**Hand-over after the visit to the guarding company**

They guard housing estates and business parks at night. They run their own machines and pay for every repair from their own depot. They want a wheeled security patrol robot that drives set rounds, sees all round at once, looks closely at one person, measures the air and speaks to passers-by. We expect to build 100 a year.

- Eight hours a charge on patrol, and full again within 4 hours.
- Top speed at least 1.4 m/s, to reach a call.
- Ramps up to 1:10, wet or dry, and it must hold there without power.
- Passes 900 mm gates and turns round on a 1.5 m path. Nothing higher than 1.9 m. The close-up camera must sit at least 1.4 m up, follow a person endlessly round, and look from 15° down to 80° up.
- At most 200 kg, for their van's ramp.
- Stays standing when somebody pushes it sideways with 150 N at 1.5 m.
- Touching somebody ahead or behind, it must stop before anything hard reaches them. It must notice steps down. The emergency stop must work without software. Below 60 V DC.
- Guards must be able to push a dead robot aside.
- Rain and spray from wet paving, 5 to 35 °C. No wading.
- One person changes the battery, lifting no more than 20 kg. A scraped corner should cost one part.
- It must fit their charging posts: two sprung contacts, one above the other, 170 and 210 mm above ground, 10 A, with a magnet between them.

Cost aim: 15,000 euros a robot ex works, and 60,000 euros for all tools together.

Our shop does general machining, sheet metal, welding, plastics and assembly. Regular suppliers cover castings, forgings, mouldings, gears, extrusions, finishing and electronics.

**Design reasoning**

**What the rounds demand**

My sum of the pieces comes to about 176 kg, still to be weighed, so I specify that and size the drives for it. A 1:10 ramp then takes 176 × 9.81 × 0.1 = 173 N, plus about 34 N of rolling drag at 2%. The hardest push on the nose is what the tyres can give. Driving forward presses them down (see 3), so that is up to 700 / (1 − 0.7 × 0.37) = 945 N.

**Turning on a 1.5 m path without losing grip**

1. *Two drive wheels in the middle, four castors at the corners.* The farthest corner is 672 mm from the axle's middle, so the robot turns in 1.35 m. With the drive under the rear castors, 430 mm back, it would need about 2.2 m. Four fixed driven wheels would have to scrub sideways in every turn, against up to 0.7 × 1,730 = 1,210 N of friction, and the buyer would pay for it in tyres.

2. *Sprung drives.* Castor contacts are 860 mm apart. At the foot of a 1:10 ramp a rigid drive wheel would hang 392 × 468 / 860 × 0.1 = 21 mm in the air. Each drive therefore sits on a 10 mm steel swing arm that drops 37 mm and rises 26. The spring gives 229 N, times 450/300 at the wheel = 344 N. With the drive's own weight about 500 N rests on each tyre, and about 400 N at the ramp's foot. At a wet grip of 0.5 the pair still pulls 400 N against 207 needed.

3. *A low pivot, far ahead.* At 112 mm high and 300 mm ahead, driving changes a tyre's load by only 112/300 = 0.37 of the force. An 18 mm anti-roll bar joins the arms against heeling.

4. *Geared servo motors.* 1.27 N m × 40 × 0.9 gives 45 N m a wheel; the ramp needs 207 × 0.2 / 2 = 21. 3,000 rpm / 40 on a 400 mm tyre is 1.57 m/s; a 50:1 reducer would give 1.26 and miss the target. Hub motors save parts, but then a worn bearing means opening a motor. Here the shaft runs in two 6205 bearings outside the reducer. The outer one carries 500 × 82 / 43 = 950 N at rest, against a static rating of about 7.8 kN.

5. *Spring-applied brakes.* 1.5 × 40 = 60 N m a wheel holds 600 N, against 173. A knob on the deck releases both by cable, with or without power.

**Eight hours, changed by one person**

6. *A 48 V, 36 Ah iron phosphate pack.* 1,728 Wh / 168 W = 10.3 h; 30 Ah would give 8.6, and 7% spare doesn't cover ageing and cold. Its 90 round cells of 6 Ah, each 33 × 71 mm, stand in two layers of 9 × 5 and take about 297 × 165 × 142 of the 350 × 190 × 165 mm case. At 10 A it fills in about 3.6 h; more than 40 Ah would miss the 4 h. It weighs about 19.2 kg.

7. *A drawer at the tail.* Lifting the pack out upward would mean dismantling the deck and mast. It lies low in a closed steel tunnel and comes out on 800 mm slides. The drawer's front is the door and carries the charging strips at 170 and 210 mm. A reed switch enables charging only at the post's magnet.

**A body that can be scraped and rained on**

8. *Formed ABS shells on a welded frame.* The frame is S235 tube, 30 × 30 × 3. A steel injection tool for a 690 mm wide hood would probably use up the tool budget alone. Vacuum forming needs only simple forms, and suits 100 a year. ABS 4 mm thick weighs 4.2 kg/m², against 11.8 for 1.5 mm steel. Wheel covers and side panels come off from outside, and the hoods once the side panels (in front also the bumper) are off; the saddle stays until the mast is lifted. Forming asks for draft, round corners and routed edges, and sun growth asks for oversize screw holes.

9. *A floor above the castors.* One pan at skirt height would need holes for six wheels. Separate 2 mm aluminium pans close the electrics' room: seven at frame level with foam on their rims, and two deeper troughs under the drives. Two filtered fans at about 20 m³/h each carry 12.8 W/K, so an estimated 105 W warms the air by 8 K.

**Touching people**

10. *Foam nose, rubber tail.* Near obstacles the speed is held to 0.3 m/s forward. The tape switch trips in 3 mm and the stop takes an estimated 31, of 41 to the nose trim. Backward, at 0.2 m/s, it is 5 + 16 of 26 mm. The steel bar behind the foam takes 472.5 N × 170 mm = 80,300 N mm in the middle; beside the lead's hole that is 80,300 / 606 mm³ = 133 MPa, against the 235 at which even S235 yields.

11. *A safety relay without a processor* cuts motor power, drive torque and brake supply. Optical sensors watch the ground 950 mm ahead of the castors; a wet stop from full speed takes an estimated 750.

**Seeing from 1.58 m**

12. *Mast and camera ring.* A 100 × 3 aluminium tube carries 150 N at 1.5 m with 124,000 / 21,500 = 6 MPa, and hides the head's cables. Four fixed cameras look all round; one zoom camera looks closely.

13. *Pan.* A slip ring allows endless turning. About 7.5 kg at a 0.1 m radius, brought to 90°/s in 0.25 s, takes 0.5 N m plus seal drag. The stepper holds 0.36 × 5 × 0.65/0.85 = about 1.4 N m through a 5:1 belt, and the joint is rated at 0.9 N m.

14. *Tilt.* A counterweight balances the ball, so only drag and acceleration remain, an estimated 0.24 N m of the 0.45 N m rated at the joint. Yoke, ball and pods are investment cast in A356. Milling them from solid wastes most of the block, and die-casting tools don't pay at 100 to 200 a year. One pattern serves both yoke halves.

**How the pieces are made**

- Frame: sawn tube and laser-cut plate, jig-welded, coated.
- Arms, plates, pans, door: laser, bent or machined where needed.
- Shafts, hubs, housings, spindle: turned.
- Rims: spun. Springs: coiled.
- Charge block, lamp housings: printed in nylon powder. Beacon lenses: small injection mould.
- Bumper: moulded foam. Gaskets: die or laser cut.
- Bought: motors, reducers, castors, tyres, dampers, slides, battery, computers, lidar, cameras, sensors, safety parts.

**Cables**

- Heavy 48 V leads wear sleeves where they cross plate edges.
- Motor cables arch from the swinging motors to ties on the drivers.
- Rear drop sensors, tape switch, tail edge and head lamps have sealed M8 plugs. The lamps' two wires reach theirs in an adhesive-lined sleeve, on which the plug seals.
- Battery leads hang in loops, so they are plugged with the drawer out.

**Order of assembly and service**

1. Weld and coat the frame; add castors, side pans, slides and the equipment plate.
2. Build each drive on the bench; hang arms, struts, drive pans, guards and wheels.
3. Fit saddle, lidar, mast and camera ring; set on the bench-built head; fit the mast's cladding.
4. Lay the remaining harnesses; fit nose and tail pans; slide in the battery.
5. Close with hoods, panels and wheel covers.

For a tyre, take off the wheel cover and side panel, let all its air out, then undo four screws, and part the rim at its six bolts. For the battery, four door screws, then the pack's own four and its plugs.

**Check against the brief**

- 8 h: to be tested. A new pack gives 1,728 / 168 = 10.3 h by calculation, before the scanners' draw. Eight hours take 8 × 168 = 1,344 Wh, 78% of it, plus the scanners' draw, so the depot renews the pack once ageing and cold leave less. Recharge: about 3.6 h with the main switch off, to be tested; a draw of 1 A would make it 4 h. With the switch on, the electronics' 105 W would take up to 2.2 A and make it 4.6 h, so guards must switch off at the post, or the units must be made to sleep there.
- Speed: met, 1.57 m/s.
- Ramp 1:10: met at the assumed wet grip of 0.5, 21 mm of 37 down and of 26 up; 21 of 45 N m; brakes hold.
- Gate: met, 774 mm. Path: met, 1.35 m.
- Height: met, 1,700 mm, and 1,712 with the head looking straight up. Camera: met, 1,580 mm, endless pan, −20 to +90°.
- All-round view: to be tested where the four pictures meet. Air and speech: met, by a probe on the deck and a loudspeaker in each side panel.
- Mass: met, about 176 kg by my sum, still to be weighed.
- Side push: met. With castors trailed inward, 1,730 × 0.202 / 1.5 = 233 N.
- Contact stops: missed at the corners, as the nose's switch spans 360 mm and the tail edge 380 of the robot's 774 mm. Within them to be tested: 7 and 5 mm remain on the level. Down a wet 1:10 ramp the slope takes 173 N of the 456 that slow it (tyres 500 / (1 + 0.5 × 0.37) = 422, drag 34). That adds 0.3² / 2 × (176/283 − 176/456) = 0.011 m ahead, a miss, so 0.3 m/s must be lowered there. The flanks have no bumper. Foam and switches must wrap the corners at full width, below head lamps, beacons and rear probes, and within 750 mm of the axle's middle to keep the path. Safety-rated outdoor scanners and speed monitoring, though dear, must keep it slow near people, also in turns: the foam can't absorb a stop from full speed. The corners' shape and the scanners' places and fields have still to be worked out.
- Steps down: to be tested on the level. On that wet descent the 750 mm stop grows by about 290 to 1,040, beyond the 950 watched: missed, until top speed is limited downhill.
- Emergency stop without software: met. Below 60 V: met at rest, as 15 full cells in series give at most 15 × 3.65 = 54.8 V; the peaks in charging and braking are to be tested.
- Pushing it aside: the brakes release by hand; the push needed against the reducers is to be tested.
- Rain and temperature: to be tested. The room is ventilated and splash-proof, not tight; the head lamps' plugs, which lie below the pans, are sealed.
- Battery: about 19.2 kg, to be weighed against the 20 allowed. Charging post: met, strips at 170 and 210 mm with the reed switch between them.
- Single-part repairs: partly met, missed for the beacons. A wheel cover is one part; hoods and side panels take their bonded fittings along, and the saddle needs the mast off. The round sensors would be lost with the shell if they were bonded, so they sit in rubber sleeves and move over. The beacons must clip in too: hooks on their lenses, slots in the panel and a rubber seal have still to be worked out. The rest comes bonded in the spare shell.
- Cost: neither robot nor tools are costed, and the scanners put the aim at risk; suppliers' prices for both are needed before release. Vacuum forming, laser-cut plate and pieces shared by both sides serve it.
- Head after a knock: open. It has no encoders or holding brakes, so it must find home again, and can notice a knock only when it next passes a home sensor. Each axis needs an encoder, unless the guarding company agrees to do without; it has still to be asked.

**Open points**

Not yet in the model below; all hold up its release:

- corner switches, scanners and speed monitoring
- lower speed limits downhill
- clipped beacons
- encoders in the head, or the buyer's word on them

design.py (build123d, millimetres) builds the pieces and their assembly, and ends with product, the parts list, where each made piece names the folder of its shop programs. Part 1 of 6:

FILE: design.py
"""Outdoor security patrol robot: two sprung drive wheels, four castors, a sensor mast and a pan-tilt head.

The front is -x and the robot's left is -y. Hoods, saddle and mast skin share the body datum: the ground under the axle's middle.
"""
import math
from functools import cache

from build123d import *


SIDES = (-1, 1)  # left, right
UP, DOWN, FRONT, REAR, LEFT, RIGHT = (0, 0, 1), (0, 0, -1), (-1, 0, 0), (1, 0, 0), (0, -1, 0), (0, 1, 0)
ON_BASE = (Align.CENTER, Align.CENTER, Align.MIN)
PITCH = {3: 0.5, 4: 0.7, 5: 0.8, 6: 1, 8: 1.25, 10: 1.5}
CLEAR = {3: 3.4, 4: 4.5, 5: 5.5, 6: 6.6, 8: 9, 10: 11}
LEAD_IN = 0.5
BOND, CAST_BOND = 0.1, 0.2  # glue lines on cut and on cast faces
FOAM_T, SEAL_GAP, SEAL_W = 3, 2, 3  # closed-cell foam seals are squeezed by a third
PRESS, SLIP, SEAT_PLAY = 0.005, 0.02, 0.01  # on the radius: a shaft's over size under a bearing (k6), its under size in a hub, a seat's over size (H7)
CLINCH = {4: (5.4, 7.9), 5: (6.4, 8.7)}  # self-clinching nuts: hole and body
DOWEL_TIGHT, DOWEL_PLAY = 0.03, 0.02  # on a reamed hole's diameter

# Arch: hoods and saddle. Angles count from the top toward the rear
WALL, SEAM = 4, 2.1  # seams of hoods and ball squeeze their foam by 30%
SKIRT_Z, ARCH_Z, ARCH_R, HOOD_Y = 75, 188, 602, 345
NOSE_Z, NOSE_Y, TAIL_Z, TAIL_RAMP_X = 105, 300, 128, (445, 505)  # the skirt rises at both ends
SHOULDER = [(471, 375), (548, 305), (562, 255), (580, 232)]  # radius, half width
CROWN = [(596, 135), (ARCH_R, 45)]
TAIL_X, TAIL_ROUND = 565, 25  # the tail is flat between the shoulders
SHOULDER_ROUND, CROWN_ROUND = 25, 280
FRONT_SEAM_X, REAR_SEAM_X = -210, 240
DECK_Z, DECK_ROUND = 770, 10
DECK_X, DECK_L, DECK_W, DECK_CORNER, DECK_FLARE = 12, 424, 280, 85, 14
UPSTAND_D, UPSTAND_WALL, UPSTAND_H = 170, 3, 8  # keeps the deck's water from the mast's hole
BROW_Z, BROW_X, BROW_END_X, BROW_Y, BROW_R = 320, -571, -562, 190, 30
FASCIA_TOP, FASCIA_X, FASCIA_Y, FASCIA_T = 290, -565, 252, 3
BLOCK_R, BLOCK_W, BLOCK_T = 452, 30, 20  # bonded screw blocks
BLOCK_ANGLES = {"Front hood-1": (-92, -58, -31), "Saddle-1": (-20, 23), "Rear hood-1": (37, 65, 86)}
HOOD_HOLE, PANEL_HOLE, WASHER_T = 9, 8, 1  # round M5: hoods shift 2 each way to set the seams, and panels grow 3 in the sun
STOP_AT, START_AT, AIR_AT = (180, 0), (143, -70), (39, -188)
BUTTON_HOLE, AIR_HOLE = 22.5, 16.5  # IEC 60947-5-1 panel holes
MAIN_SWITCH_AT, BREAKER = (20, 175), (56, 44, 66)  # beside the mast
RELEASE_AT, RELEASE_L, RELEASE_FLOOR, RELEASE_PITCH, RELEASE_STROKE = (-45, 175), 50, 6, 6, 12  # beside the mast: while this knob is held up, both brakes are free, with or without power
PROBE_D, PROBE_HOLE, PROBE_SLEEVE_L = 19.8, 22, 8  # a rubber sleeve holds and seals each sensor, so that it can move to a new shell
TAIL_PROBE_Y, TAIL_PROBE_Z = 90, 365  # they look straight back
TAIL_EDGE, TAIL_EDGE_Z, TAIL_EDGE_PITCH, TAIL_EDGE_LEAD_Y = (380, 25, 38), 325, 130, 175  # the rear safety edge: length, height, depth; the dock reaches in under it
CHARGE_Z, CHARGE_W, CHARGE_H, CHARGE_T = 190, 140, 80, 12  # dock contacts
STRIP_L, STRIP_W, STRIP_T, STRIP_PITCH, STRIP_SCREWS, STRIP_SINK = 110, 20, 4, 40, 80, 3
STRIP_SLEEVE_D, STRIP_COLLAR, STRIP_PLAY, LUG_T = 10, (14, 2), 0.2, 1  # brass sleeves, longer than the block is thick, carry the current and the screws' load
CHARGE_FLANGE, CHARGE_SPIGOT, CHARGE_SCREWS, REED = (172, 96, 8), (104, 64, 8), (156, 60), (6, 30)
DOOR_Y, DOOR_FOOT, DOOR_TOP, DOOR_T, DOOR_GAP, DOOR_SCREW_Z, DOCK_BRACKET_Y = 170, 79, 306, 6, 2, (146, 272), 150  # the battery's door, which is its drawer's front
DOOR_X, DOOR_GASKET_W, FINGER_SLOT, FINGER_SLOT_Y = TAIL_X - DOOR_T, 8, (90, 22), 135

# Bumper
BUMPER_SIDE = [(-606, 281), (-634, 228), (-645, 150)]  # x, z along its face
BUMPER_Y, BUMPER_SWEEP = 222, 2500
BAR_X, BAR_Z, BAR_L, BAR_H, BAR_T = -565, 200, 420, 112, 6  # behind the hood, so that the whole nose is foam 74 deep
STAY_Y, STAY_D = 170, 20
TAPE_SWITCH, SWITCH_X, SWITCH_Z, SWITCH_HOLE = (4, 360, 14), -642, 166, 11  # it lies in the foam's nose and stands 1 proud of it: size, back face, height, hole for its lead

# Side panels and wheel covers: radius and half width, or x and z
PANEL_Y, BAND_Y, FACE_Y = HOOD_Y + SEAL_GAP, 354, 362
PANEL = [(502, PANEL_Y), (496, BAND_Y), (475, BAND_Y), (467, FACE_Y)]
BANDS = ((-75, 27), (31, 88))  # the rim is sunk between these angles, for the screws and under the beacon
PANEL_SCREW_R, PANEL_SCREW_ANGLES = 484, (-67, -36, -5, 26)
PEG_R, PEG_ANGLES, PEG_D, PEG_HOLE = 466, (-100, 100), 8, 12  # the lower corners plug into grommets
ARCH_BEVEL, COVER_SEAT = (262, 244), 359
WHEEL_ARCH_R, ARCH_FOOT = 196, [(262, SKIRT_Z), (228, 110)]
GRILLE_AT, GRILLE_D, GRILLE_SLOT, GRILLE_PITCH, GRILLE_SLANT = (108, 546), 102, 6, 14, -52
STYLE_LINE, STYLE_W, STYLE_DEEP = [(-436, 209), (452, 322)], 3, 1
SIDE_PROBE_AT, DIMPLE = (-252, 422), (62, 28)
COVER_Z, COVER_FOOT, COVER_Y, COVER_CORNER = 207, 86, 384, 25
COVER = [(235, COVER_SEAT), (226, COVER_Y), (88, COVER_Y), (82, COVER_Y + 1.5), (70, COVER_Y + 1.5), (64, COVER_Y + 3)]
COVER_SCREW_R, COVER_SCREW_ANGLES = 216, (-111, -36, -25, 25, 36, 111)
SCALLOP_W, SCALLOP_DEEP, SCALLOP_DRAFT = 13, 7, 20
BOSS_D, BOSS_SPIGOT = 14, 10
SPEAKER_S, SPEAKER_HOLES, SPEAKER_DEEP, SPEAKER_RING_T = 102, 84, 37, 8

# Lamps
BEACON_FROM, BEACON_STEP = 31.5, 18.5  # one blue lens and two red ones
BEACON = [(458, 362.1), (459, 366), (499, 366), (534, 323), (534.5, 319.5), (506, 344.5), (496, 355), (477, 355), (469, 362.1)]
BEACON_ROOM = [(470, 315), (471, 363), (497.5, 363), (530.5, 322.5), (531, 315)]
BEACON_STRIP_R, BEACON_LEAD_ANGLE = 485, BEACON_FROM + 1.5 * BEACON_STEP
BEACON_COLLAR, BEACON_HOLE = 11, 11.5  # round the strip's socket
LAMP_Z, LAMP_H, LENS_T, LENS_BEND, LAMP_RIM = 245, 74, 3, 20, 4
LAMP_PLAN = [(-444, 365), (-490, 365), (-552, 303)]  # x, half width
LAMP_SCREW_X, LAMP_SCREW_PITCH = -464, 44

# Welded frame
TUBE, TUBE_WALL, TUBE_ROUND = 30, 3, 4
RAIL_Y, RAIL_Z, END_X, CROSS_X, UPRIGHT_X, TOP_Z = 220, 315, 430, 220, 110, 643
FRAME_TOP = RAIL_Z + TUBE / 2
HOOP_IN, HOOP_OUT, HOOP_T = 440, 491, 5
PLATE_T, PAD_T = 6, 8
MAST_PLATE_X, MAST_PLATE_L, MAST_PLATE_W, MAST_PLATE_T = -30, 330, 260, 8
MAST_PLATE_TOP = TOP_Z + TUBE / 2 + MAST_PLATE_T
BAY_FRONT, BAY_END, BAY_W, BAY_Z, BAY_T, SHEET_T, BEND_R = -335, DOOR_X - SEAL_GAP, 230, 85, 2, 3, 3  # a closed tunnel from the bulkhead to the door
BAY_X, BAY_L, BULKHEAD_X = (BAY_FRONT + BAY_END) / 2, BAY_END - BAY_FRONT, -260
BAY_GLAND_AT, BAY_GLAND_H, POWER_GLAND, BUS_GLAND = (515, 30), 26, 25, 16
GUIDE_L, GUIDE_H, GUIDE_T, RUNNER = 800, 45, 12.7, (26, 6.2)  # telescopic slides, which bring the whole pack out past the safety edge
DRAWER_L, DRAWER_W, DRAWER_SIDE, DRAWER_Z = GUIDE_L + 4, BAY_W - 2 * (BAY_T + GUIDE_T), 40, 93
DRAWER_X, DRAWER_FLOOR = DOOR_X - DRAWER_L / 2, DRAWER_Z + BAY_T
BATTERY = (350, 190, 165)
CASTOR_D, CASTOR_W, CASTOR_H, CASTOR_TRAIL, CASTOR_HUB = 125, 37, 155, 38, 44
CASTOR_PLATE, CASTOR_HOLES, CASTOR_Y = (85, 100), (60, 80), 240  # as far out as the wheels can swivel inside the hoops
CASTOR_GUARD = ((-95, 105), (-77, 103), (-8, 80))  # from the castor's axis: along, across, and the cut corner
TUBES = {"side rail": 2 * END_X - TUBE, "long cross tube": 2 * HOOD_Y, "short cross tube": 2 * RAIL_Y - TUBE,
         "upright": TOP_Z - RAIL_Z - TUBE, "castor leg": RAIL_Z - TUBE / 2 - CASTOR_H - PAD_T}

# Drives and suspension: stations count outward from the middle
AXLE_Z, TRACK, TYRE_D, TYRE_W, BEAD_D, TREAD_BLOCKS = 200, 600, 400, 100, 202, 54  # tyre 4.00-8
# The pivot lies low and far ahead, so that driving and braking change a tyre's load by only 0.37 of their force
PIVOT_X, PIVOT_Z, SWING = -300, 112, [-7, 5]  # the wheel drops 37 and rises 26; the foot of a 1:8 ramp takes 27
LUG_Y = (BAY_W / 2, 226)
PIN_D, BUSH_D, BUSH_L, BUSH_FLANGE, SLEEVE_D, END_PLAY = 20, 23, 21.5, 1.5, 36, 0.4
SLEEVE_Y = LUG_Y[0] + PLATE_T + BUSH_FLANGE + END_PLAY
SLEEVE_L = LUG_Y[1] - BUSH_FLANGE - END_PLAY - SLEEVE_Y
ARM_Y, ARM_T, ARM_BOSS_R = 205, 10, 56
PILOT_D, REDUCER_S, REDUCER_PCD, REDUCER_TOP, RATIO = 60, 80, 90, 135, 40
MOTOR_S, MOTOR_PCD, MOTOR_PILOT, MOTOR_SHAFT, MOTOR_L, BRAKE_L, ENCODER_L = 60, 70, 50, 14, 84, 36, 24
WHEEL_BEARING = (25, 52, 15, 33.6)  # 6205: bore, outside, width, inner ring
HOUSING_PILOT = ARM_T / 2 - END_PLAY  # both flanges clamp the arm before their pilots meet
HOUSING_Y, BEARING_GAP, HOUSING_FLANGE = ARM_Y + ARM_T - HOUSING_PILOT, 28, 8
HUB_Y = HOUSING_Y + 2 * WHEEL_BEARING[2] + BEARING_GAP
HUB_L, HUB_PILOT, HUB_PCD, HUB_FLANGE_R = 42, 50, 100, 64
RIM_T, RIM_W, RIM_LIP_R, RIM_PCD = 3, 62, 113, 158
STUB_D, STUB_L, COLLAR_T = 20, 56, 4
SHAFT_L = HUB_Y + HUB_L - HOUSING_Y - 1
HUB_KEY, STUB_KEY = (8, 7, 25, 4, 77), (6, 6, 32, 3.5, -36)  # DIN 6885 A: width, height, length, depth in the shaft, station
DAMPER_X, DAMPER_Y, DAMPER_Z, DAMPER_L, EYE_W, EYE_BORE, EYE_PLAY, SEAT = 150, 178, 170, 280, 20, 12, 0.2, 22
SPRING_D, SPRING_WIRE, SPRING_COILS, SPRING_FREE = 45, 4, 18, 345  # 229 N as fitted: three fifths of the weight rest on the tyres, and nearly half at the foot of that ramp
SPRING_L = DAMPER_L - 2 * SEAT
# A torsion bar ties the two arms together with 15 N/mm at the tyres: a side push of 130 N at 1.4 m heels the body half a degree
ROLL_BAR_D, ROLL_BAR_X, ROLL_BAR_Z, ROLL_BAR_BEND, ROLL_BAR_FLAT, ROLL_BOLTS_X = 18, -352, 144, 40, (-240, -120), (-220, -140)
LEVER_AT, LEVER_L, ABUTMENT_X = (-MOTOR_S / 2 - 6, MOTOR_L + 18), 54, -62  # the brake's release lever: pivot, reach, and where its cable's casing bears
GUARD_Z, GUARD_Y, GUARD_EYE_Z, GUARD_EYE_D = 205, 354, 195, 150  # the inner wheel housing
GUARD_DEEP = GUARD_Y - RAIL_Y - TUBE / 2
GUARD = [(252, 0), (244, GUARD_DEEP), (208, GUARD_DEEP), (202, GUARD_DEEP - 3)]  # its middle stands off the rail's cable ties
GUARD_RAIL_X, GUARD_UPRIGHT_Z = 195, 400  # screws

# Belly pans shut the electrics off from the road. Air comes in through the fans' filters, and leaves down the drive pans and by the wheel guards' eyes
BELLY_T, BELLY_TOP, NOSE_PAN_TOP = 2, FRAME_TOP - TUBE, 286  # the nose pan lies between head lamps and probes
BELLY_GAP, BELLY_SQUEEZE, BELLY_SEAL_T, BELLY_SEAL_W = 5, 2.5, 6, 18  # foam stands out over each rim, and is squeezed there by a third
END_DRAIN_AT, SIDE_DRAIN_AT, DRIVE_DRAINS_X, BELLY_DRAIN_D = (500, 200), (370, 300), (-50, 50, 150), 6  # over the castor guards and under the swing arms
LEAD_X, LEAD_NOTCH, LEAD_SLIT = END_X + TUBE / 2 + 3.5, 16, 6  # where the leads go down the castor legs: widths in pan and gasket
AIR_WALL_X, FAN_BAFFLE = -90, (-205, 183)  # a cross tube parts the fans' intake from the drives' openings; the far corner of the flange under each fan
DRIVE_PAN_X, DRIVE_PAN_Z, DRIVE_PAN_BREAK = (AIR_WALL_X + TUBE / 2, CROSS_X - TUBE / 2), BAY_Z - BELLY_T - 0.5, 0.3
DRIVE_PAN_PLAY, ARM_SLOT_PLAY, ARM_SLOT_Z, RAIL_TONGUE = 1, 3, 100, (-175, 10)  # the tongue shuts the gap between rail and wheel guard: its end and width
NOSE_SCREWS_Y, TAIL_SCREWS_Y, DRIVE_SCREWS_Y = (100, 290), (253, 287), (135, 180)
SIDE_SCREW_X, SIDE_SCREW_Y, RAIL_SCREW_Y, BELLY_TAB = 358, 323, RAIL_Y + 6, (36, 11)  # tabs: width, and length past the screw
GUSSET_T, BAY_LAP, GUARD_TAPE, GUARD_TAPE_OUT = 5, 10, (10, 6), 4
RAIL_GASKET, RAIL_GASKET_SQUEEZE = (10, 10), 3  # between the rails and the equipment plate: wide and thick
RAIL_SPANS = {"front": (-END_X, PIVOT_X), "middle": (PIVOT_X, AIR_WALL_X), "rear": (CROSS_X, END_X)}  # from cross tube to cross tube
FRONT_TIES_X, REAR_TIES_X, TIE_NOTCH = (40, -50, -240, -390), (255, 385), (6, 3)  # the cable ties round the rails, and the room that the gaskets leave them

# Mast
CORE_D, CORE_WALL, RIB_T, FOOT_D, FOOT_PCD = 100, 3, 8, 160, 136
MAST_TOP, MAST_Y, MAST_FRONT, SKIN_T = 1293, 128, -143, 3
MAST_NOSE, MAST_BACK = (-10, 168), (-8, 136)  # centre x and radius of the section's two arcs
FLARE_Z, FLARE = (1180, 1260), 12
RIB_Z, RIB_FRONT, TAB_T, TAB_Y, BACK_SCREW_ANGLE = (876, 1160), -120, 12, 48, 11
NOTCH_X = -35
FRONT_PANEL_Z, FRONT_PANEL_W, FRONT_PANEL_H = (877, 1291), 128, 12.5
LIDAR_X, LIDAR_D, LIDAR_H, LIDAR_WINDOW, LIDAR_PINS, POST_D = -146, 103, 72, (8, 51), 88.9, 56
LIDAR_FLANGE_D, LIDAR_FLANGE_T, LIDAR_THREAD = 100, 4, 7.1
POST_PCD, POST_BORE, POST_SINK = 38, 20, 17.5  # two screws and two dowels, and the room for the lidar screw's head
LIDAR_Z = DECK_Z + SEAL_GAP + LIDAR_FLANGE_T
VISOR_Z, VISOR_DIP, VISOR_L, VISOR_NOSE, VISOR_FLANK = 862, 11.4, 198, 36, (315, 138)  # flank: radius, and the angle at which it leaves the nose
VISOR_ROOF = [(40, RIB_Z[0]), (-160, RIB_Z[0], 60), (-260, 841)]
LINER_X, LINER_R, LINER = -92, 166, [(96, 86.5), (70, 100.9)]  # angle and height of the strip and of its middle

# Camera ring
RING_R, PANE_R, PANE_T, RING_SILL, RING_LINTEL, RING_TOP = 139, 135, 3, 1310, 1411, 1430
RING_FLOOR, RING_CEILING = MAST_TOP + 6, RING_TOP - 8
MULLION, MULLION_SCREW_R = (35, 10), 112
CAMERA_Z, CAMERA_R, CAMERA_LENS_D, CAMERA_EARS, CARRIER_T, CARRIER_W = 1360, 112, 14, 40, 3, 50
FLOOR_PCD, CABLE_HOLE_D = 150, 56
CAMERA_HUB, CAMERA_HUB_R, CAMERA_HUB_ANGLE = (44, 64, 18), 64, 135

# Head: yoke, ball and pods count from the tilt axis
TILT_Z, TILT_RANGE = 1580, [-20, 90]
BASE_R, BASE_TOP, BASE_FLOOR, BASE_PCD, BASE_BOSS_R = 84, 1450, 1435, 120, 36
GUTTER_R, GUTTER_DEEP, BASE_DRAINS = (70, BASE_R - 4), 3, 6  # lies below the pan seal and the base's screws
HEAD_BEARING = (20, 32, 7, 23.8)  # 6804
PAN_BEARING_Z, YOKE_Z, SPINDLE_END, SPINDLE_PCD, CABLE_BORE = (1398, 1419), 1436, 1377, 40, 10
SPINDLE_PILOT, FLAT_DEEP = (24, 2), 1  # centres the yoke's halves; flats under the set screws
PAN_SEAL, TILT_SEAL = (50, 58, 4), (20, 26, 4)  # springless lip rings: shaft, seat, width
PAN_PLATE_Z, PAN_POST_L, PAN_POST_R, PAN_MOTOR_ANGLE, SLIP_RING_PCD = 1369, 50, 72, 45, 35
BIG_TEETH, SMALL_TEETH, BELT_PITCH, BELT_W, PAN_CENTRES, TILT_CENTRES = 80, 16, 2, 6, 64.8, 40.9  # belts of 232 and 188
PULLEY_FACE, PULLEY_HUB, PULLEY_GAP, HOME_R, HOME_SENSOR = 9, 6, 4.5, 24, (18, 8, 3.5)
PAN_MOTOR, TILT_MOTOR = (42.3, 40, 31, 24), (35, 28, 26, 22)  # NEMA 17 and 14: side, length, hole pitch, shaft
STEPPER_FLAT_R, STEPPER_FLAT_L = 2, 18  # both have a D shaft 5, 4.5 over the flat
CHEEK_R, CHEEK_IN, CHEEK_WEB, CHEEK_OUT, POCKET_R, LID_T = 66, 60, (67, 71), 97, 60, 3
LID_SCREW_R, LID_SCREW_ANGLES = 55, (90, 200, 340)
BALL_R, BALL_Y, BALL_ROUND, BALL_WALL, BALL_FACE, BALL_EYE_R = 120, 58, 35, 3, -103, 68
EYE_R, EYE_WALL, EYE_LIP, EYE_SEAL_FLANGE = 63, 2, 0.5, (3, 3)  # a lip in each of the ball's openings runs on a ring of the cheek
LIP_H, LIP_ROOT, LIP_WALL = 6.5, 1.5, 1  # the lip's reach and its root along the tilt axis, and the wall behind it
SNOUT = (92, 132, 34, -8)  # width, height, corner, middle
KEEL, KEEL_Y = [(-96, -66), (-110, -88), (-89, -108), (-70, -88), (66, -88), (82, -101), (101, -81), (113, -30)], 30
WINDOW_D, WINDOW_T, HEATER, VENT_ANGLE = 62, 2, (53, 46, 0.3), 10
WEIGHT, WEIGHT_X, WEIGHT_Z = (35, 60, 25), 61, 76  # balances the ball about the tilt axis; its rear face
STOP_R, STOP_PIN_ANGLE, STOP_PIN, STOP_POST_Y = 36, 194.5, (5, 24), 47.5  # a pin in the cradle meets a cheek's post at 94 degrees, and the chin ends the tilt at -23
CRADLE_L, CRADLE_S, CRADLE_T, CRADLE_FLOOR, CRADLE_SCREW_Z, TILT_PCD = 80, 68, 8, -38, 22, 50
POD_L, POD_R, POD_Y, POD_DROP, POD_SCREWS_X, POD_LAMP_D = 200, 61, 99, 7, (-33, 47), 40
POD_BAR = (100, 46, 15)
WIPER_AT, WIPER_L, WIPER_LEAN, WIPER_SWEEP, WIPER_X = (-18, -57), 96, 9, 50, -112

# Equipment plate and what stands on it
TRAY_L, TRAY_W, TRAY_NOTCH, TRAY_BOLT_Y = 2 * END_X + TUBE, 400, (-80, 190, 112), 188
TRAY_T, TRAY_SPACER_L = 5, 28
TRAY_TOP = FRAME_TOP + TRAY_T
EAR, EAR_T = 12, 3.5
UNITS = {  # length, width, height; where each stands
    "Navigation computer": ((160, 160, 62), [(-325, -95, TRAY_TOP)]), "Video computer": ((160, 160, 62), [(-325, 95, TRAY_TOP)]),
    "Router": ((66, 170, 42), [(-66, 0, TRAY_TOP)]), "Converter": ((90, 70, 36), [(375, 0, TRAY_TOP)]),
    "Servo driver": ((130, 70, 42), [(335, s * 145, TRAY_TOP) for s in SIDES]),
    "Safety relay": ((56, 54, 66), [(262, -62, TRAY_TOP)]), "Contactor": ((56, 45, 66), [(262, 62, TRAY_TOP)]),
    "Fuse block": ((90, 56, 40), [(370, 72, TRAY_TOP)]), "Charge diode": ((60, 44, 22), [(440, 60, DRAWER_FLOOR)]),
    "Satellite antenna": ((56, 56, 20), [(-148, 90, MAST_PLATE_TOP)]), "Inertial unit": ((44, 44, 24), [(-148, -90, MAST_PLATE_TOP)])}
FAN_AT, FAN_S, FAN_T, FAN_HOLES = (-160, 155), 80, 25, 71.5
BATTERY_TIES = [(400, -78), (400, -48)]  # the pack's power lead and its bus
TIES_X, TIE_Y, TIE_SLOT = (-165, -50), 99, (10, 6)
CONTROL_BOARD_AT, CONTROL_BOARD, BOARD_T, BOARD_POST = (98, 0), (180, 180), 1.6, 10
CONTROL_BOARD_HOLES = [(x, y) for x in (-84, 0, 84) for y in (-84, 0, 84) if x or y]
SUPPLY_AT, SUPPLY_PEGS = (72, -12), [(3, -6.2), (3, 6.2)]  # Mega-Fit header
ROOF_L, ROOF_W, ROOF_T, ROOF_LIP, ROOF_POST = 184, 204, 2, 16, 60  # the control board's drip roof
CABLE_POST_H = 70  # on the servo drivers, up to their cable ties
HEAD_BOARD_AT, HEAD_BOARD = (0, -49), (84, 46)
HEAD_BOARD_HOLES = [(x, y) for x in (-37.5, 37.5) for y in (-18.5, 18.5)]
BALL_BOARD = (56, 70)
BALL_BOARD_HOLES = [(x, s * (CRADLE_S - CRADLE_T) / 2) for x in (-16, 16) for s in SIDES]

# Drop sensors. The front pair sees the ground 950 ahead of the castors and outside their track; a wet stop from full speed takes 750.
# The rear pair sees it 220 behind them. Wherever lidar or probes find something near, the speed is held to 0.3 m/s: the tape switch trips in 3 and a stop takes 31, of the 41 to the fascia.
# Backward it is held to 0.2 m/s: the rear edge trips in 5 and a stop takes 16, of the 26 to the charge block
DROP_DIP, DROP_TOE = 22, 10
REAR_DROP_AT, REAR_DROP_DIP, REAR_DROP, REAR_DROP_PITCH = (463, 152), 45, (20, 32, 12), 25.4


# ---- Features that many pieces share

def polar(r, angle):
    return r * math.cos(math.radians(angle)), r * math.sin(math.radians(angle))


def circle_of(d, count, start=0):
    return [polar(d / 2, start + k * 360 / count) for k in range(count)]


def corners(length, width):
    return [(a * length / 2, b * width / 2) for a in SIDES for b in SIDES]


def on_arch(r, angle, centre=ARCH_Z):
    """x and z of a point on the arch."""
    z, x = polar(r, angle)
    return x, centre + z


def facing(at, way):
    return Location(Plane(at, z_dir=way))


def side(s, x, y, z):
    """A frame y out on side s: its z points outward, its y up."""
    return Location(Plane((x, s * y, z), x_dir=(-s, 0, 0), z_dir=(0, s, 0)))


def on_edge(s, x, y, z, thick):
    """The place of a plate that lies the same way round on both sides, with its inner face y out."""
    return Location(Plane((x, s * (y + thick / 2) + thick / 2, z), x_dir=REAR, z_dir=LEFT))


def outline(points, plane=Plane.XY):
    """A sketch through (u, v) or (u, v, corner radius)."""
    with BuildSketch(plane, mode=Mode.PRIVATE) as sketch:
        with BuildLine():
            Polyline([p[:2] for p in points], close=True)
        make_face()
        for u, v, radius in (p for p in points if len(p) == 3):
            fillet(sketch.vertices().sort_by_distance((u, v, 0))[0], radius)
    return sketch.sketch


def turn(profile, mode=Mode.ADD):
    revolve(outline(profile, Plane.XZ).faces(), Axis.Z, mode=mode)


def rod(at, way, d, length, mode=Mode.ADD):
    with Locations(facing(at, way)):
        Cylinder(d / 2, length, align=ON_BASE, mode=mode)


def bore(at, way, d, length):
    rod(at, way, d, length, Mode.SUBTRACT)


def slab(xs, ys, zs, mode=Mode.ADD):
    with Locations((sum(xs) / 2, sum(ys) / 2, sum(zs) / 2)):
        Box(abs(xs[1] - xs[0]), abs(ys[1] - ys[0]), abs(zs[1] - zs[0]), mode=mode)


def plain(at, way, d, depth, **more):
    return {"at": tuple(at), "along": tuple(way), "d": d, "depth": depth, **more}


def tapped(at, way, size, depth, blind=False):
    """In a through hole the tap runs on two pitches past depth."""
    thread = depth + 2 * PITCH[size] * (not blind)
    return plain(at, way, round(size - PITCH[size], 1), thread + 3 * PITCH[size], tap=size, tap_depth=thread)


def reamed(at, way, d, depth):
    return plain(at, way, round(d - 0.2, 1), depth, ream=d)


def sunk(at, way, size, depth):
    return plain(at, way, CLEAR[size], depth, countersink=round(2.24 * size, 2))  # ISO 10642


def drill(holes):
    for hole in holes:
        bore(hole["at"], hole["along"], hole.get("ream", hole["d"]), hole["depth"])
        if "tap" in hole:
            bore(hole["at"], hole["along"], hole["tap"], hole["tap_depth"])
        if "countersink" in hole:
            with Locations(facing(hole["at"], hole["along"])):
                Cone(hole["countersink"] / 2, 0, hole["countersink"] / 2, align=ON_BASE, mode=Mode.SUBTRACT)


def sleeve(outer, inner, length, edge=LEAD_IN):
    """Outside and bore of a plain chamfered sleeve, each as (radius, z) from z = 0 up."""
    a, b = outer / 2, inner / 2
    return [(a - edge, 0), (a, edge), (a, length - edge), (a - edge, length)], [(b + edge, 0), (b, edge), (b, length - edge), (b + edge, length)]


def turned(outside, inside=None, holes=()):
    with BuildPart() as piece:
        turn(outside + (inside or [(0, outside[0][1]), (0, outside[-1][1])])[::-1])
        drill(holes)
    return piece.part


def drilled(casting, holes):
    with BuildPart() as piece:
        add(casting)
        drill(holes)
    return piece.part


def mirrored(part, plane):
    with BuildPart() as other:
        add(part)
        mirror(about=plane, mode=Mode.REPLACE)
    return other.part


# ---- Body shells

@cache
def arch(inset):
    """The drum that hoods, saddle and fascia are cut from, inset under the skin."""
    right = [(-20, SHOULDER[0][1]), SHOULDER[0], *[(*p, SHOULDER_ROUND) for p in SHOULDER[1:]], *[(*p, CROWN_ROUND) for p in CROWN]]
    with BuildPart() as drum:
        with BuildSketch(Plane((0, 0, ARCH_Z), x_dir=DOWN, z_dir=REAR)):
            add(outline(right + [(r, -y, *corner) for r, y, *corner in right[::-1]]))
            if inset:
                offset(amount=-inset, kind=Kind.INTERSECTION)
            Rectangle(2 * ARCH_R, 2 * ARCH_R, align=(Align.MIN, Align.CENTER), mode=Mode.INTERSECT)
        revolve(axis=Axis((0, 0, ARCH_Z), RIGHT))
    return drum.part


@cache
def front_form(inset):
    """The arch with the brow over the fascia."""
    ends = [(BROW_END_X, s * BROW_Y, BROW_Z) for s in SIDES]
    with BuildPart() as brow:
        with BuildLine() as path:
            ThreePointArc(ends[0], (BROW_X, 0, BROW_Z), ends[1])
        with BuildSketch(Plane(path.line @ 0, x_dir=DOWN, z_dir=path.line % 0)):
            Circle(BROW_R - inset)
        sweep(path=path.line)
        for k, way in ((0, -1), (1, 1)):
            with Locations(Plane(path.line @ k, x_dir=DOWN, z_dir=way * (path.line % k))):
                Sphere(BROW_R - inset, arc_size1=0, align=None)
    with BuildPart() as form:
        add(arch(inset))
        add(brow.part)
        fillet(form.edges(Select.NEW), 6 + inset)
    return form.part


@cache
def rear_form(inset):
    """The arch with its flat tail."""
    with BuildPart() as form:
        add(arch(inset))
        split(bisect_by=Plane.YZ.offset(TAIL_X - inset), keep=Keep.BOTTOM)
        fillet(form.faces().sort_by(Axis.X)[-1].edges(), TAIL_ROUND - inset)
    return form.part


@cache
def saddle_form(inset):
    """The arch, cut level on top, with the deck that carries mast and buttons."""
    with BuildPart() as deck:
        less = inset * (1 - DECK_FLARE / 100)
        for z, grow in ((DECK_Z - 100, DECK_FLARE - less), (DECK_Z, -less)):
            with BuildSketch(Plane.XY.offset(z - inset)):
                with Locations((DECK_X, 0)):
                    RectangleRounded(DECK_L + 2 * grow, DECK_W + 2 * grow, DECK_CORNER + grow)
        loft(ruled=True)
        fillet(deck.edges().group_by(Axis.Z)[-1], DECK_ROUND - inset)
    with BuildPart() as form:
        add(arch(inset))
        split(bisect_by=Plane.XY.offset(DECK_Z - inset), keep=Keep.BOTTOM)
        add(deck.part)
    return form.part


def on_shoulder(band, angle, s):
    """The middle of a straight band of the shoulder, and the way out of it."""
    (r0, y0), (r1, y1) = ((PANEL[0][0] + 2, HOOD_Y), *SHOULDER[1:])[band:band + 2]
    x, z = on_arch((r0 + r1) / 2, angle)
    out_x, out_z = on_arch(y0 - y1, angle, 0)
    return Vector(x, s * (y0 + y1) / 2, z), Vector(out_x, s * (r1 - r0), out_z).normalized()


def on_brow(y):
    rise = (BROW_END_X - BROW_X) / BROW_Y ** 2
    out = Vector(-1, 2 * rise * y, 0).normalized()
    return Vector(BROW_X + rise * y ** 2, y, BROW_Z) + out * BROW_R, out


def on_brow_end(s):
    out = Vector(FRONT).rotate(Axis.Y, -DROP_DIP).rotate(Axis.Z, -s * DROP_TOE)
    return Vector(BROW_END_X, s * BROW_Y, BROW_Z) + out * BROW_R, out


FRONT_PROBES = [on_shoulder(0, -77, -1), on_brow(-110), on_brow(110), on_shoulder(0, -77, 1)]
REAR_PROBES = [on_shoulder(1, 75, s) for s in SIDES] + [(Vector(TAIL_X, s * TAIL_PROBE_Y, TAIL_PROBE_Z), Vector(REAR)) for s in SIDES]
FRONT_DROPS = [on_brow_end(s) for s in SIDES]
FRONT_HOOD_HOLES = [plain(at + out, -out, PROBE_HOLE, 12) for at, out in FRONT_PROBES + FRONT_DROPS]
TAIL_EDGE_SCREWS = [(k * TAIL_EDGE_PITCH, 0) for k in (-1, 0, 1)]
REAR_HOOD_HOLES = ([plain(at + out, -out, PROBE_HOLE, 12) for at, out in REAR_PROBES] + [plain((TAIL_X, y, TAIL_EDGE_Z), FRONT, CLEAR[5], 12) for y, _ in TAIL_EDGE_SCREWS]
                   + [plain((TAIL_X, TAIL_EDGE_LEAD_Y, TAIL_EDGE_Z), FRONT, SWITCH_HOLE, 12)])
DECK_HOLES = [((0, 0), UPSTAND_D + 2 * BOND), ((LIDAR_X, 0), POST_D + 2), (AIR_AT, AIR_HOLE), (RELEASE_AT, AIR_HOLE), *[(at, BUTTON_HOLE) for at in (STOP_AT, START_AT, MAIN_SWITCH_AT)]]


def lamp_notches(gap=1):
    """Seen from the front."""
    with BuildSketch(Plane.YZ, mode=Mode.PRIVATE) as notches:
        with Locations([(s * (LAMP_PLAN[2][1] + 38), LAMP_Z) for s in SIDES]):
            RectangleRounded(76 + 2 * gap, LAMP_H + 2 * gap, 8 + gap)
    return notches.sketch


NOSE_CUT = [(HOOD_Y - 2, SKIRT_Z), (NOSE_Y, NOSE_Z)]  # seen from the front


def tail_corner(inset=0):
    """What the rising skirt takes off a side panel or hoop."""
    x0, x1 = (x - inset for x in TAIL_RAMP_X)
    run, rise = (x1 - x0) / 3, (TAIL_Z - SKIRT_Z) / 3
    return outline([(x0 - run, SKIRT_Z - rise, 4), (x1 + run, SKIRT_Z - rise, 4), (x1 + run, TAIL_Z + rise, 4)])


def bumper_window(gap=2):
    with BuildSketch(Plane.YZ, mode=Mode.PRIVATE) as window:
        with Locations((0, BAR_Z)):
            RectangleRounded(BAR_L + 2 * gap, BAR_H + 2 * gap, 8 + gap)
    return window.sketch


def door_opening():
    half, top, bottom = DOOR_Y + DOOR_GAP, DOOR_TOP + DOOR_GAP, TAIL_Z - 20
    return outline([(-half, bottom, 12), (half, bottom, 12), (half, top, 12), (-half, top, 12)], Plane.YZ)


def make_front_hood():
    with BuildPart() as hood:
        add(front_form(0))
        add(front_form(WALL), mode=Mode.SUBTRACT)
        slab((-2 * ARCH_R, FRONT_SEAM_X - SEAM), (-HOOD_Y, HOOD_Y), (SKIRT_Z, MAST_TOP), Mode.INTERSECT)
        extrude(lamp_notches(), ARCH_R, dir=FRONT, mode=Mode.SUBTRACT)
        (y0, z0), (y1, z1) = NOSE_CUT
        extrude(outline([(y0, z0), (y1, z1, 8), (-y1, z1, 8), (-y0, z0)], Plane.YZ), 2 * ARCH_R, dir=FRONT, mode=Mode.SUBTRACT)
        extrude(bumper_window(), 2 * ARCH_R, dir=FRONT, mode=Mode.SUBTRACT)
        drill(FRONT_HOOD_HOLES)
    return hood.part


def make_rear_hood():
    with BuildPart() as hood:
        add(rear_form(0))
        add(rear_form(WALL), mode=Mode.SUBTRACT)
        slab((REAR_SEAM_X + SEAM, 2 * ARCH_R), (-HOOD_Y, HOOD_Y), (TAIL_Z, MAST_TOP), Mode.INTERSECT)
        extrude(door_opening(), 2 * ARCH_R, dir=REAR, mode=Mode.SUBTRACT)
        drill(REAR_HOOD_HOLES)
    return hood.part


def make_saddle():
    with BuildPart() as saddle:
        add(saddle_form(0))
        add(saddle_form(WALL), mode=Mode.SUBTRACT)
        slab((FRONT_SEAM_X, REAR_SEAM_X), (-HOOD_Y, HOOD_Y), (ARCH_Z, MAST_TOP), Mode.INTERSECT)
        for at, d in DECK_HOLES:
            bore((*at, DECK_Z), DOWN, d, 2 * WALL)
    return saddle.part


def make_upstand():
    return ring(UPSTAND_D, UPSTAND_D - 2 * UPSTAND_WALL, UPSTAND_H + WALL)


def seam_tape(x, way):
    """Foam on the saddle's edge, at its free thickness."""
    with BuildPart() as tape:
        add(arch(0))
        add(arch(WALL), mode=Mode.SUBTRACT)
        slab((x, x + way * FOAM_T), (-HOOD_Y, HOOD_Y), (ARCH_Z, MAST_TOP), Mode.INTERSECT)
    return tape.part


def make_fascia():
    with BuildPart() as fascia:
        add(arch(-BOND - FASCIA_T))
        add(arch(-BOND), mode=Mode.SUBTRACT)
        slab((-2 * ARCH_R, FASCIA_X), (-FASCIA_Y, FASCIA_Y), (NOSE_Z, FASCIA_TOP), Mode.INTERSECT)
        extrude(bumper_window(), 2 * ARCH_R, dir=FRONT, mode=Mode.SUBTRACT)
    return fascia.part


BLOCK_SLOPE = (SHOULDER[1][0] - SHOULDER[0][0]) / (SHOULDER[0][1] - SHOULDER[1][1])
BLOCK_ENDS = (-10, SHOULDER[0][0] + (SHOULDER[0][1] - HOOD_Y) * BLOCK_SLOPE - (WALL + 2 * BOND) * math.hypot(1, BLOCK_SLOPE) - BLOCK_R)
BLOCK_HOLES = [plain((0, 0, 0), DOWN, 6, BLOCK_T)]  # M5 heat-set insert


def make_hood_block():
    """Bonded inside the shoulder while it is screwed to a jig with the hoop's holes; its origin is the screw's place on the hoop."""
    low, high = BLOCK_ENDS
    with BuildPart() as block:
        extrude(outline([(low, 0), (high, 0), (high + BLOCK_T * BLOCK_SLOPE, -BLOCK_T), (low, -BLOCK_T)], Plane.YZ), BLOCK_W / 2, both=True)
        drill(BLOCK_HOLES)
    return block.part


def switch_band(thick, play, mode=Mode.ADD):
    """The tape switch's room along the bumper's nose."""
    radius, (_, length, width) = BUMPER_SWEEP - SWITCH_X, TAPE_SWITCH
    with BuildSketch(Plane.XY.offset(SWITCH_Z), mode=Mode.PRIVATE) as band:
        with Locations((BUMPER_SWEEP, 0)):
            Circle(radius + thick)
            Circle(radius, mode=Mode.SUBTRACT)
        Rectangle(BUMPER_SWEEP, length + 2 * play, mode=Mode.INTERSECT)
    extrude(band.sketch, width / 2 + play, both=True, mode=mode)


@cache
def bumper_form():
    (_, top), _, (_, bottom) = BUMPER_SIDE
    with BuildPart() as form:
        with BuildSketch(Plane((BUMPER_SWEEP, 0, 0), x_dir=(*polar(1, -8), 0), z_dir=(*polar(1, -98), 0)), mode=Mode.PRIVATE) as section:
            face = [(x - BUMPER_SWEEP, z) for x, z in BUMPER_SIDE]
            with BuildLine():
                ThreePointArc(*face)
                Polyline(face[2], (-560 - BUMPER_SWEEP, bottom - 4), (-560 - BUMPER_SWEEP, top + 3), face[0])
            make_face()
            fillet(section.vertices().sort_by(Axis.X)[:2], 8)
        loft([section.sketch.rotate(Axis((BUMPER_SWEEP, 0, 0), UP), angle) for angle in range(0, 17, 2)])
        ends = [(-570, BUMPER_Y), (-652, BUMPER_Y - 6, 30)]
        extrude(outline(ends + [(p[0], -p[1], *p[2:]) for p in ends[::-1]]), FASCIA_TOP, dir=UP, mode=Mode.INTERSECT)
        for s in SIDES:
            with Locations(facing((BAR_X, s * STAY_Y, BAR_Z), FRONT)):
                Cone(8, 10, 90, align=ON_BASE, mode=Mode.SUBTRACT)  # way to the screws
        switch_band(2 * TAPE_SWITCH[0], CAST_BOND, Mode.SUBTRACT)
        with Locations(facing((BAR_X, 0, SWITCH_Z), FRONT)):
            Cone(SWITCH_HOLE / 2 - 0.5, SWITCH_HOLE / 2 + 1, 90, align=ON_BASE, mode=Mode.SUBTRACT)
    return form.part


@cache
def bumper_back():
    """The fascia, which lies behind the foam's rim. A neck of foam reaches through the hood to the bar."""
    with BuildPart() as back:
        add(arch(-FASCIA_T - 1))
        with BuildSketch(Plane((BAR_X - BAR_T, 0, BAR_Z), x_dir=RIGHT, z_dir=FRONT)):
            RectangleRounded(BAR_L - 4, BAR_H - 4, 6)
        extrude(amount=45, taper=-2, mode=Mode.SUBTRACT)
    return back.part


def make_bumper():
    with BuildPart() as bumper:
        add(bumper_form())
        add(bumper_back(), mode=Mode.SUBTRACT)
    return bumper.part


def make_bumper_bar():
    """y points down."""
    with BuildPart() as bar:
        with BuildSketch():
            RectangleRounded(BAR_L, BAR_H, 8)
            with Locations((-STAY_Y, 0), (STAY_Y, 0)):
                Circle(CLEAR[8] / 2, mode=Mode.SUBTRACT)
            with Locations((0, BAR_Z - SWITCH_Z)):
                Circle(SWITCH_HOLE / 2, mode=Mode.SUBTRACT)
        extrude(amount=BAR_T)
    return bar.part


def make_charge_block():
    """Its flange is bedded in silicone on the door."""
    with BuildPart() as block:
        with BuildSketch():
            RectangleRounded(CHARGE_W, CHARGE_H, 10)
        extrude(amount=CHARGE_T)
        with BuildSketch():
            RectangleRounded(*CHARGE_FLANGE[:2], 12)
        extrude(amount=CHARGE_FLANGE[2])
        with BuildSketch():
            RectangleRounded(*CHARGE_SPIGOT[:2], 8)
        extrude(amount=-CHARGE_SPIGOT[2])
        with BuildSketch(Plane.XY.offset(CHARGE_T)):
            with GridLocations(0, STRIP_PITCH, 1, 2):
                RectangleRounded(STRIP_L + 0.6, STRIP_W + 0.6, 3)
        extrude(amount=STRIP_SEAT - CHARGE_T, mode=Mode.SUBTRACT)
        with Locations(STUDS):
            Hole(STRIP_SLEEVE_D / 2 + CAST_BOND)
        with Locations(corners(*CHARGE_SCREWS)):
            Hole(CLEAR[4] / 2)
        bore((0, 0, REED_TIP), DOWN, REED[0] + 2 * CAST_BOND, REED[1])
    return block.part


REED_TIP, STRIP_SEAT, STUDS = CHARGE_T - 3, CHARGE_T - STRIP_SINK - STRIP_T, corners(STRIP_SCREWS, STRIP_PITCH)
STUD_NECK = -CHARGE_SPIGOT[2] - STRIP_PLAY
STUD_FACE = STUD_NECK - STRIP_COLLAR[1]
STRIP_SLEEVE_SHAPE = ([(STRIP_COLLAR[0] / 2, STUD_FACE), (STRIP_COLLAR[0] / 2, STUD_NECK), (STRIP_SLEEVE_D / 2, STUD_NECK), (STRIP_SLEEVE_D / 2, STRIP_SEAT - 0.3), (STRIP_SLEEVE_D / 2 - 0.3, STRIP_SEAT)],
                      [(CLEAR[4] / 2, STUD_FACE), (CLEAR[4] / 2, STRIP_SEAT)])
DOOR_SCREWS = [(s * (DOCK_BRACKET_Y + ARM_T / 2), z - CHARGE_Z) for s in SIDES for z in DOOR_SCREW_Z]
DRAWER_SCREWS = [(y, DRAWER_Z + DRAWER_SIDE - 12 - CHARGE_Z) for y in (-60, 0, 60)]
DOOR_HOLES = [tapped((x, y, DOOR_T), DOWN, 4, DOOR_T) for x, y in corners(*CHARGE_SCREWS)]


def make_strip_sleeve():
    return turned(*STRIP_SLEEVE_SHAPE)


def make_battery_door():
    """It shuts the bay, carries the dock's contacts, and hands their push on to the frame."""
    right = [(BAY_W / 2 + 8, DOOR_FOOT - CHARGE_Z, 10), (DOOR_Y, TAIL_Z - CHARGE_Z, 10), (DOOR_Y, DOOR_TOP - CHARGE_Z, 10)]
    with BuildPart() as door:
        with BuildSketch():
            add(outline(right + [(-x, y, r) for x, y, r in right[::-1]]))
            RectangleRounded(CHARGE_SPIGOT[0] + 0.6, CHARGE_SPIGOT[1] + 0.6, 8, mode=Mode.SUBTRACT)
            with GridLocations(2 * FINGER_SLOT_Y, 0, 2, 1):
                SlotOverall(*FINGER_SLOT, rotation=90, mode=Mode.SUBTRACT)
            with Locations(DOOR_SCREWS + DRAWER_SCREWS):
                Circle(CLEAR[5] / 2, mode=Mode.SUBTRACT)
        extrude(amount=DOOR_T, dir=UP)
        drill(DOOR_HOLES)
    return door.part


STRIP_HOLES = [sunk((s * STRIP_SCREWS / 2, 0, STRIP_T), DOWN, 4, STRIP_T) for s in SIDES]


def make_charge_strip():
    with BuildPart() as strip:
        with BuildSketch():
            RectangleRounded(STRIP_L, STRIP_W, 3)
        extrude(amount=STRIP_T)
        drill(STRIP_HOLES)
    return strip.part

# ---- Side panels and wheel covers: x to the rear, y up from the ground, z outward

def dish(steps, centre, inset, corner):
    """A stepped round dish; its rim runs on 12 past the first step, where it is trimmed."""
    (r0, y0), (r1, y1) = steps[:2]
    foot = (r0 + (r0 - r1) * 12 / (y1 - y0), y0 - 12)
    with BuildPart() as solid:
        with BuildSketch(Plane((0, centre, 0), x_dir=LEFT, z_dir=FRONT)):
            add(outline([(-20, foot[1]), foot, *[(r, y, corner) for r, y in steps[1:]], (-20, steps[-1][1])]))
            if inset:
                offset(amount=-inset, kind=Kind.INTERSECTION)
            Rectangle(ARCH_R, ARCH_R, align=Align.MIN, mode=Mode.INTERSECT)
        revolve(axis=Axis((0, centre, 0), UP))
    return solid.part


def band_room(first, last, inset):
    """What is sunk out of the rim between two angles; its ends slope at 45 degrees."""
    half = (last - first) / 2
    with BuildPart() as room:
        for y in (PANEL_Y - inset, COVER_Y):
            apex = (BAND_Y - y - inset * math.sqrt(2)) / math.sin(math.radians(half))
            with BuildSketch(Plane((0, ARCH_Z, y), x_dir=(*polar(1, 90 - first - half), 0), z_dir=UP)):
                with Locations((apex, 0)):
                    Polygon((0, 0), polar(2 * ARCH_R, -half), polar(2 * ARCH_R, half), align=None)
        loft(ruled=True)
        add(dish([(ARCH_R + 7, PANEL_Y), (ARCH_R, BAND_Y), *PANEL[2:]], ARCH_Z, inset, 8), mode=Mode.SUBTRACT)
    return room.part


def panel_form(inset):
    (r0, y0), (r1, y1) = PANEL[:2]
    wide, narrow = ARCH_BEVEL
    with BuildPart() as form:
        add(dish([PANEL[0], (r0 + (r1 - r0) * (FACE_Y - y0) / (y1 - y0), FACE_Y)], ARCH_Z, inset, 8))
        for first, last in BANDS:
            add(band_room(first, last, inset), mode=Mode.SUBTRACT)
        fillet(form.edges().filter_by(GeomType.CIRCLE).filter_by_position(Axis.Z, y1 - inset - BOND, y1 - inset + BOND).group_by(SortBy.RADIUS)[-1], 8 - inset)
        with Locations((0, COVER_Z, COVER_SEAT - inset)):
            Cone(narrow, 2 * wide - narrow, 2 * (FACE_Y - COVER_SEAT), align=ON_BASE, rotation=(0, 0, -90), mode=Mode.SUBTRACT)
    return form.part


def cover_form(inset):
    """The screws lie in scallops of its rim."""
    with BuildPart() as scallops:
        with BuildSketch(Plane.XY.offset(SCALLOP_Y - inset)):
            for a in COVER_SCREW_ANGLES:
                SlotCenterPoint(on_arch(COVER[0][0], a, COVER_Z), on_arch(COVER_SCREW_R, a, COVER_Z), SCALLOP_W + 2 * inset * math.tan(math.radians(45 - SCALLOP_DRAFT / 2)))
        extrude(amount=SCALLOP_DEEP + 2, taper=-SCALLOP_DRAFT)
    with BuildPart() as form:
        add(dish(COVER, COVER_Z, inset, 10))
        add(scallops.part, mode=Mode.SUBTRACT)
        if not inset:
            fillet(form.edges(Select.NEW), WALL - 0.2)
    return form.part


def panel_openings():
    """The wheel arch, the head lamp's notch and the rear corner."""
    (x0, z0), (x1, z1) = ARCH_FOOT
    with BuildSketch(mode=Mode.PRIVATE) as openings:
        with Locations((0, COVER_Z)):
            Circle(WHEEL_ARCH_R)
        add(outline([(x0 + 12, z0 - 12), (x1, z1, 10), (-x1, z1, 10), (-x0 - 12, z0 - 12)]))
        with Locations((LAMP_PLAN[0][0] + 1 - 40, LAMP_Z)):
            RectangleRounded(80, LAMP_H + 2, 4)
        add(tail_corner())
    return openings.sketch


def grille_slots():
    """The ends of each slot's centre line."""
    along, across, middle = Vector(*polar(1, GRILLE_SLANT)), Vector(*polar(GRILLE_PITCH, GRILLE_SLANT + 90)), Vector(*GRILLE_AT)
    halves = {k: math.sqrt(((GRILLE_D - GRILLE_SLOT) / 2) ** 2 - (k * GRILLE_PITCH) ** 2) for k in range(-3, 4)}
    return [[tuple(middle + across * k + along * s * half)[:2] for s in SIDES] for k, half in halves.items()]


PANEL_SCREWS = [on_arch(PANEL_SCREW_R, a) for a in PANEL_SCREW_ANGLES]
COVER_SCREWS, SCALLOP_Y = [on_arch(COVER_SCREW_R, a, COVER_Z) for a in COVER_SCREW_ANGLES], COVER_Y - SCALLOP_DEEP
PANEL_HOLES = ([(at, PANEL_HOLE, BAND_Y) for at in PANEL_SCREWS] + [(on_arch(BEACON_STRIP_R, BEACON_LEAD_ANGLE), BEACON_HOLE, BAND_Y)]
               + [(at, BOSS_SPIGOT + 2 * BOND, COVER_SEAT) for at in COVER_SCREWS])


@cache
def make_left_panel():
    with BuildPart() as panel:
        add(panel_form(0))
        add(panel_form(WALL), mode=Mode.SUBTRACT)
        slab((-ARCH_R, ARCH_R), (SKIRT_Z, DECK_Z), (PANEL_Y, COVER_Y), Mode.INTERSECT)
        extrude(panel_openings(), COVER_Y, dir=UP, mode=Mode.SUBTRACT)
        with BuildSketch(Plane.XY.offset(FACE_Y)):
            for a, b in grille_slots():
                SlotCenterPoint((Vector(a) + Vector(b)) / 2, b, GRILLE_SLOT)
            with Locations(SIDE_PROBE_AT):
                Circle(PROBE_HOLE / 2)
        extrude(amount=-WALL, mode=Mode.SUBTRACT)
        with BuildSketch(Plane.XY.offset(FACE_Y)):
            SlotCenterPoint((Vector(STYLE_LINE[0]) + Vector(STYLE_LINE[1])) / 2, STYLE_LINE[1], STYLE_W)
            with Locations(SIDE_PROBE_AT):
                SlotOverall(*DIMPLE)
        extrude(amount=-STYLE_DEEP, mode=Mode.SUBTRACT)
        for at, d, y in PANEL_HOLES:
            bore((*at, y), DOWN, d, WALL)
    return panel.part


def make_right_panel():
    return mirrored(make_left_panel(), Plane.YZ)


def side_seam_tape():
    # Foam on the panel's rim, at its free thickness. It shuts the seam to hoods and saddle, from the nose pan's height over the top
    with BuildPart() as strip:
        with BuildSketch(Plane.XY.offset(PANEL_Y)):
            with Locations((0, ARCH_Z)):
                Circle(PANEL[0][0])
                Circle(PANEL[0][0] - WALL, mode=Mode.SUBTRACT)
            add(patch((-ARCH_R, ARCH_R), (NOSE_PAN_TOP, DECK_Z)), mode=Mode.INTERSECT)
        extrude(amount=FOAM_T, dir=DOWN)
    return strip.part


def cover_corners():
    """What is kept when the two lower corners are routed round."""
    with BuildSketch(mode=Mode.PRIVATE) as kept:
        with Locations((0, COVER_Z)):
            Circle(COVER[0][0] + 1)
        with Locations((0, COVER_FOOT - 1)):
            Rectangle(ARCH_R, ARCH_R, align=(Align.CENTER, Align.MIN), mode=Mode.INTERSECT)
        fillet(kept.vertices().group_by(Axis.Y)[0], COVER_CORNER)
    return kept.sketch


def make_wheel_cover():
    with BuildPart() as cover:
        add(cover_form(0))
        add(cover_form(WALL), mode=Mode.SUBTRACT)
        slab((-ARCH_R, ARCH_R), (COVER_FOOT, DECK_Z), (COVER_SEAT + 0.5, 2 * COVER_Y), Mode.INTERSECT)
        extrude(cover_corners(), 2 * COVER_Y, dir=UP, mode=Mode.INTERSECT)
        for at in COVER_SCREWS:
            bore((*at, SCALLOP_Y), DOWN, CLEAR[5], WALL)
    return cover.part


BOSS_L = SCALLOP_Y - WALL - COVER_SEAT
COVER_BOSS = [(BOSS_SPIGOT / 2 - LEAD_IN, -WALL), (BOSS_SPIGOT / 2, LEAD_IN - WALL), (BOSS_SPIGOT / 2, 0), (BOSS_D / 2, 0), (BOSS_D / 2, BOSS_L - LEAD_IN), (BOSS_D / 2 - LEAD_IN, BOSS_L)]
COVER_BOSS_HOLES = [plain((0, 0, BOSS_L), DOWN, 6, 11)]  # M5 heat-set insert
GROMMET_LIP = 2
PEG_FOOT = FACE_Y - WALL - HOOD_Y - HOOP_T - GROMMET_LIP
PANEL_PEG = [(10, 0), (10, PEG_FOOT), (PEG_D / 2 + 0.2, PEG_FOOT), (PEG_D / 2 + 0.2, PEG_FOOT + 9), (PEG_D / 2 - 1, PEG_FOOT + 12)]


def make_cover_boss():
    return turned(COVER_BOSS, holes=COVER_BOSS_HOLES)


def make_panel_peg():
    return turned(PANEL_PEG)


SPEAKER_RING_HOLES = [plain((x, y, SPEAKER_RING_T), DOWN, 2.7, SPEAKER_RING_T) for x, y in corners(SPEAKER_HOLES, SPEAKER_HOLES)]


def make_speaker_ring():
    with BuildPart() as ring:
        with BuildSketch():
            RectangleRounded(GRILLE_D + 24, GRILLE_D + 24, 24)
            Circle(GRILLE_D / 2 + 1, mode=Mode.SUBTRACT)
        extrude(amount=SPEAKER_RING_T)
        drill(SPEAKER_RING_HOLES)
    return ring.part


# ---- Lamps

def beacon_sector(section, inset):
    """One lens's share of a ring about z, with draft on its ends."""
    with BuildPart() as sector:
        for z, back in ((300, inset - 1), (380, inset + 1)):
            apex = back / math.sin(math.radians(BEACON_STEP / 2))
            with BuildSketch(Plane.XY.offset(z)):
                with Locations((apex, 0)):
                    Polygon((0, 0), polar(ARCH_R, -BEACON_STEP / 2), polar(ARCH_R, BEACON_STEP / 2), align=None)
        loft(ruled=True)
        revolve(outline(section, Plane.YZ).faces(), Axis.Z, mode=Mode.INTERSECT)
    return sector.part


def beacon_outside():
    return beacon_sector([(*p, 9) if k == 2 else p for k, p in enumerate(BEACON)], 0.7)


def beacon_room():
    return beacon_sector([(*p, 6) if k == 2 else p for k, p in enumerate(BEACON_ROOM)], 0.7 + LENS_T)


def make_beacon_lens():
    with BuildPart() as lens:
        add(beacon_outside())
        add(beacon_room(), mode=Mode.SUBTRACT)
    return lens.part


LAMP_SLANT = Vector(-1, 1, 0).normalized()  # the way the head lamp shines
LAMP_MIDDLE = (Vector(*LAMP_PLAN[1]) + Vector(*LAMP_PLAN[2])) / 2
LENS_LEGS = (42, 78)  # from the corner to each end of the lens
LED_MODULE, LAMP_SOCKET_L = (36, 50, 8), 14  # the M8 socket reaches out behind the housing


def lamp_lens_section(deep, longer):
    """The lens's strip in plan, from its outer face to deep under it."""
    corner, down_slant = Vector(*LAMP_PLAN[1]), Vector(-1, -1, 0).normalized()
    a, b = corner + Vector(LENS_LEGS[0] + longer, 0), corner + down_slant * (LENS_LEGS[1] + longer)
    inner = corner + Vector(math.tan(math.radians(22.5)), -1) * deep
    points = [(a,), (corner, LENS_BEND + LENS_T), (b,), (b - LAMP_SLANT * deep,), (inner, LENS_BEND + LENS_T - deep), (a - Vector(0, deep),)]
    return outline([(p.X, p.Y, *radius) for p, *radius in points])


def make_lamp_lens():
    with BuildPart() as lens:
        extrude(lamp_lens_section(LENS_T, 0), LAMP_H / 2 - LAMP_RIM, both=True)
    return lens.part


def make_lamp_housing():
    (x0, y0), corner, (x2, y2) = LAMP_PLAN
    seat = HOOD_Y + HOOP_T
    with BuildPart() as housing:
        extrude(outline([(x0, seat), (x0, y0), (*corner, LENS_BEND + LENS_T), (x2, y2), (x2 + 28, y2), (-HOOP_OUT - 3, y2 + 30), (-HOOP_OUT - 3, seat)]), LAMP_H / 2, both=True)
        fillet(housing.edges().filter_by(Axis.Y).group_by(Axis.X)[-1], 3)
        extrude(Pos(0, 0, -LAMP_Z) * lamp_notches(0), ARCH_R, dir=FRONT, mode=Mode.INTERSECT)
        extrude(lamp_lens_section(LENS_T + BOND, 0.4), LAMP_H / 2 - LAMP_RIM + 0.4, both=True, mode=Mode.SUBTRACT)
        for k in range(-2, 3):  # reflector flutes
            extrude(Pos(0, 0, 12 * k) * lamp_lens_section(LENS_T + 2.5, -3), 5, both=True, mode=Mode.SUBTRACT)
        with Locations(Plane(LAMP_MIDDLE - LAMP_SLANT * 14, x_dir=(1, 1, 0), z_dir=LAMP_SLANT)):
            Box(LED_MODULE[0] + 1, LED_MODULE[1] + 1, 12, align=ON_BASE, mode=Mode.SUBTRACT)
        bore(LAMP_MIDDLE, -LAMP_SLANT, 10, 30)
        for s in SIDES:
            bore((LAMP_SCREW_X, seat, s * LAMP_SCREW_PITCH / 2), RIGHT, 5, 7.5)  # M4 heat-set inserts
    return housing.part
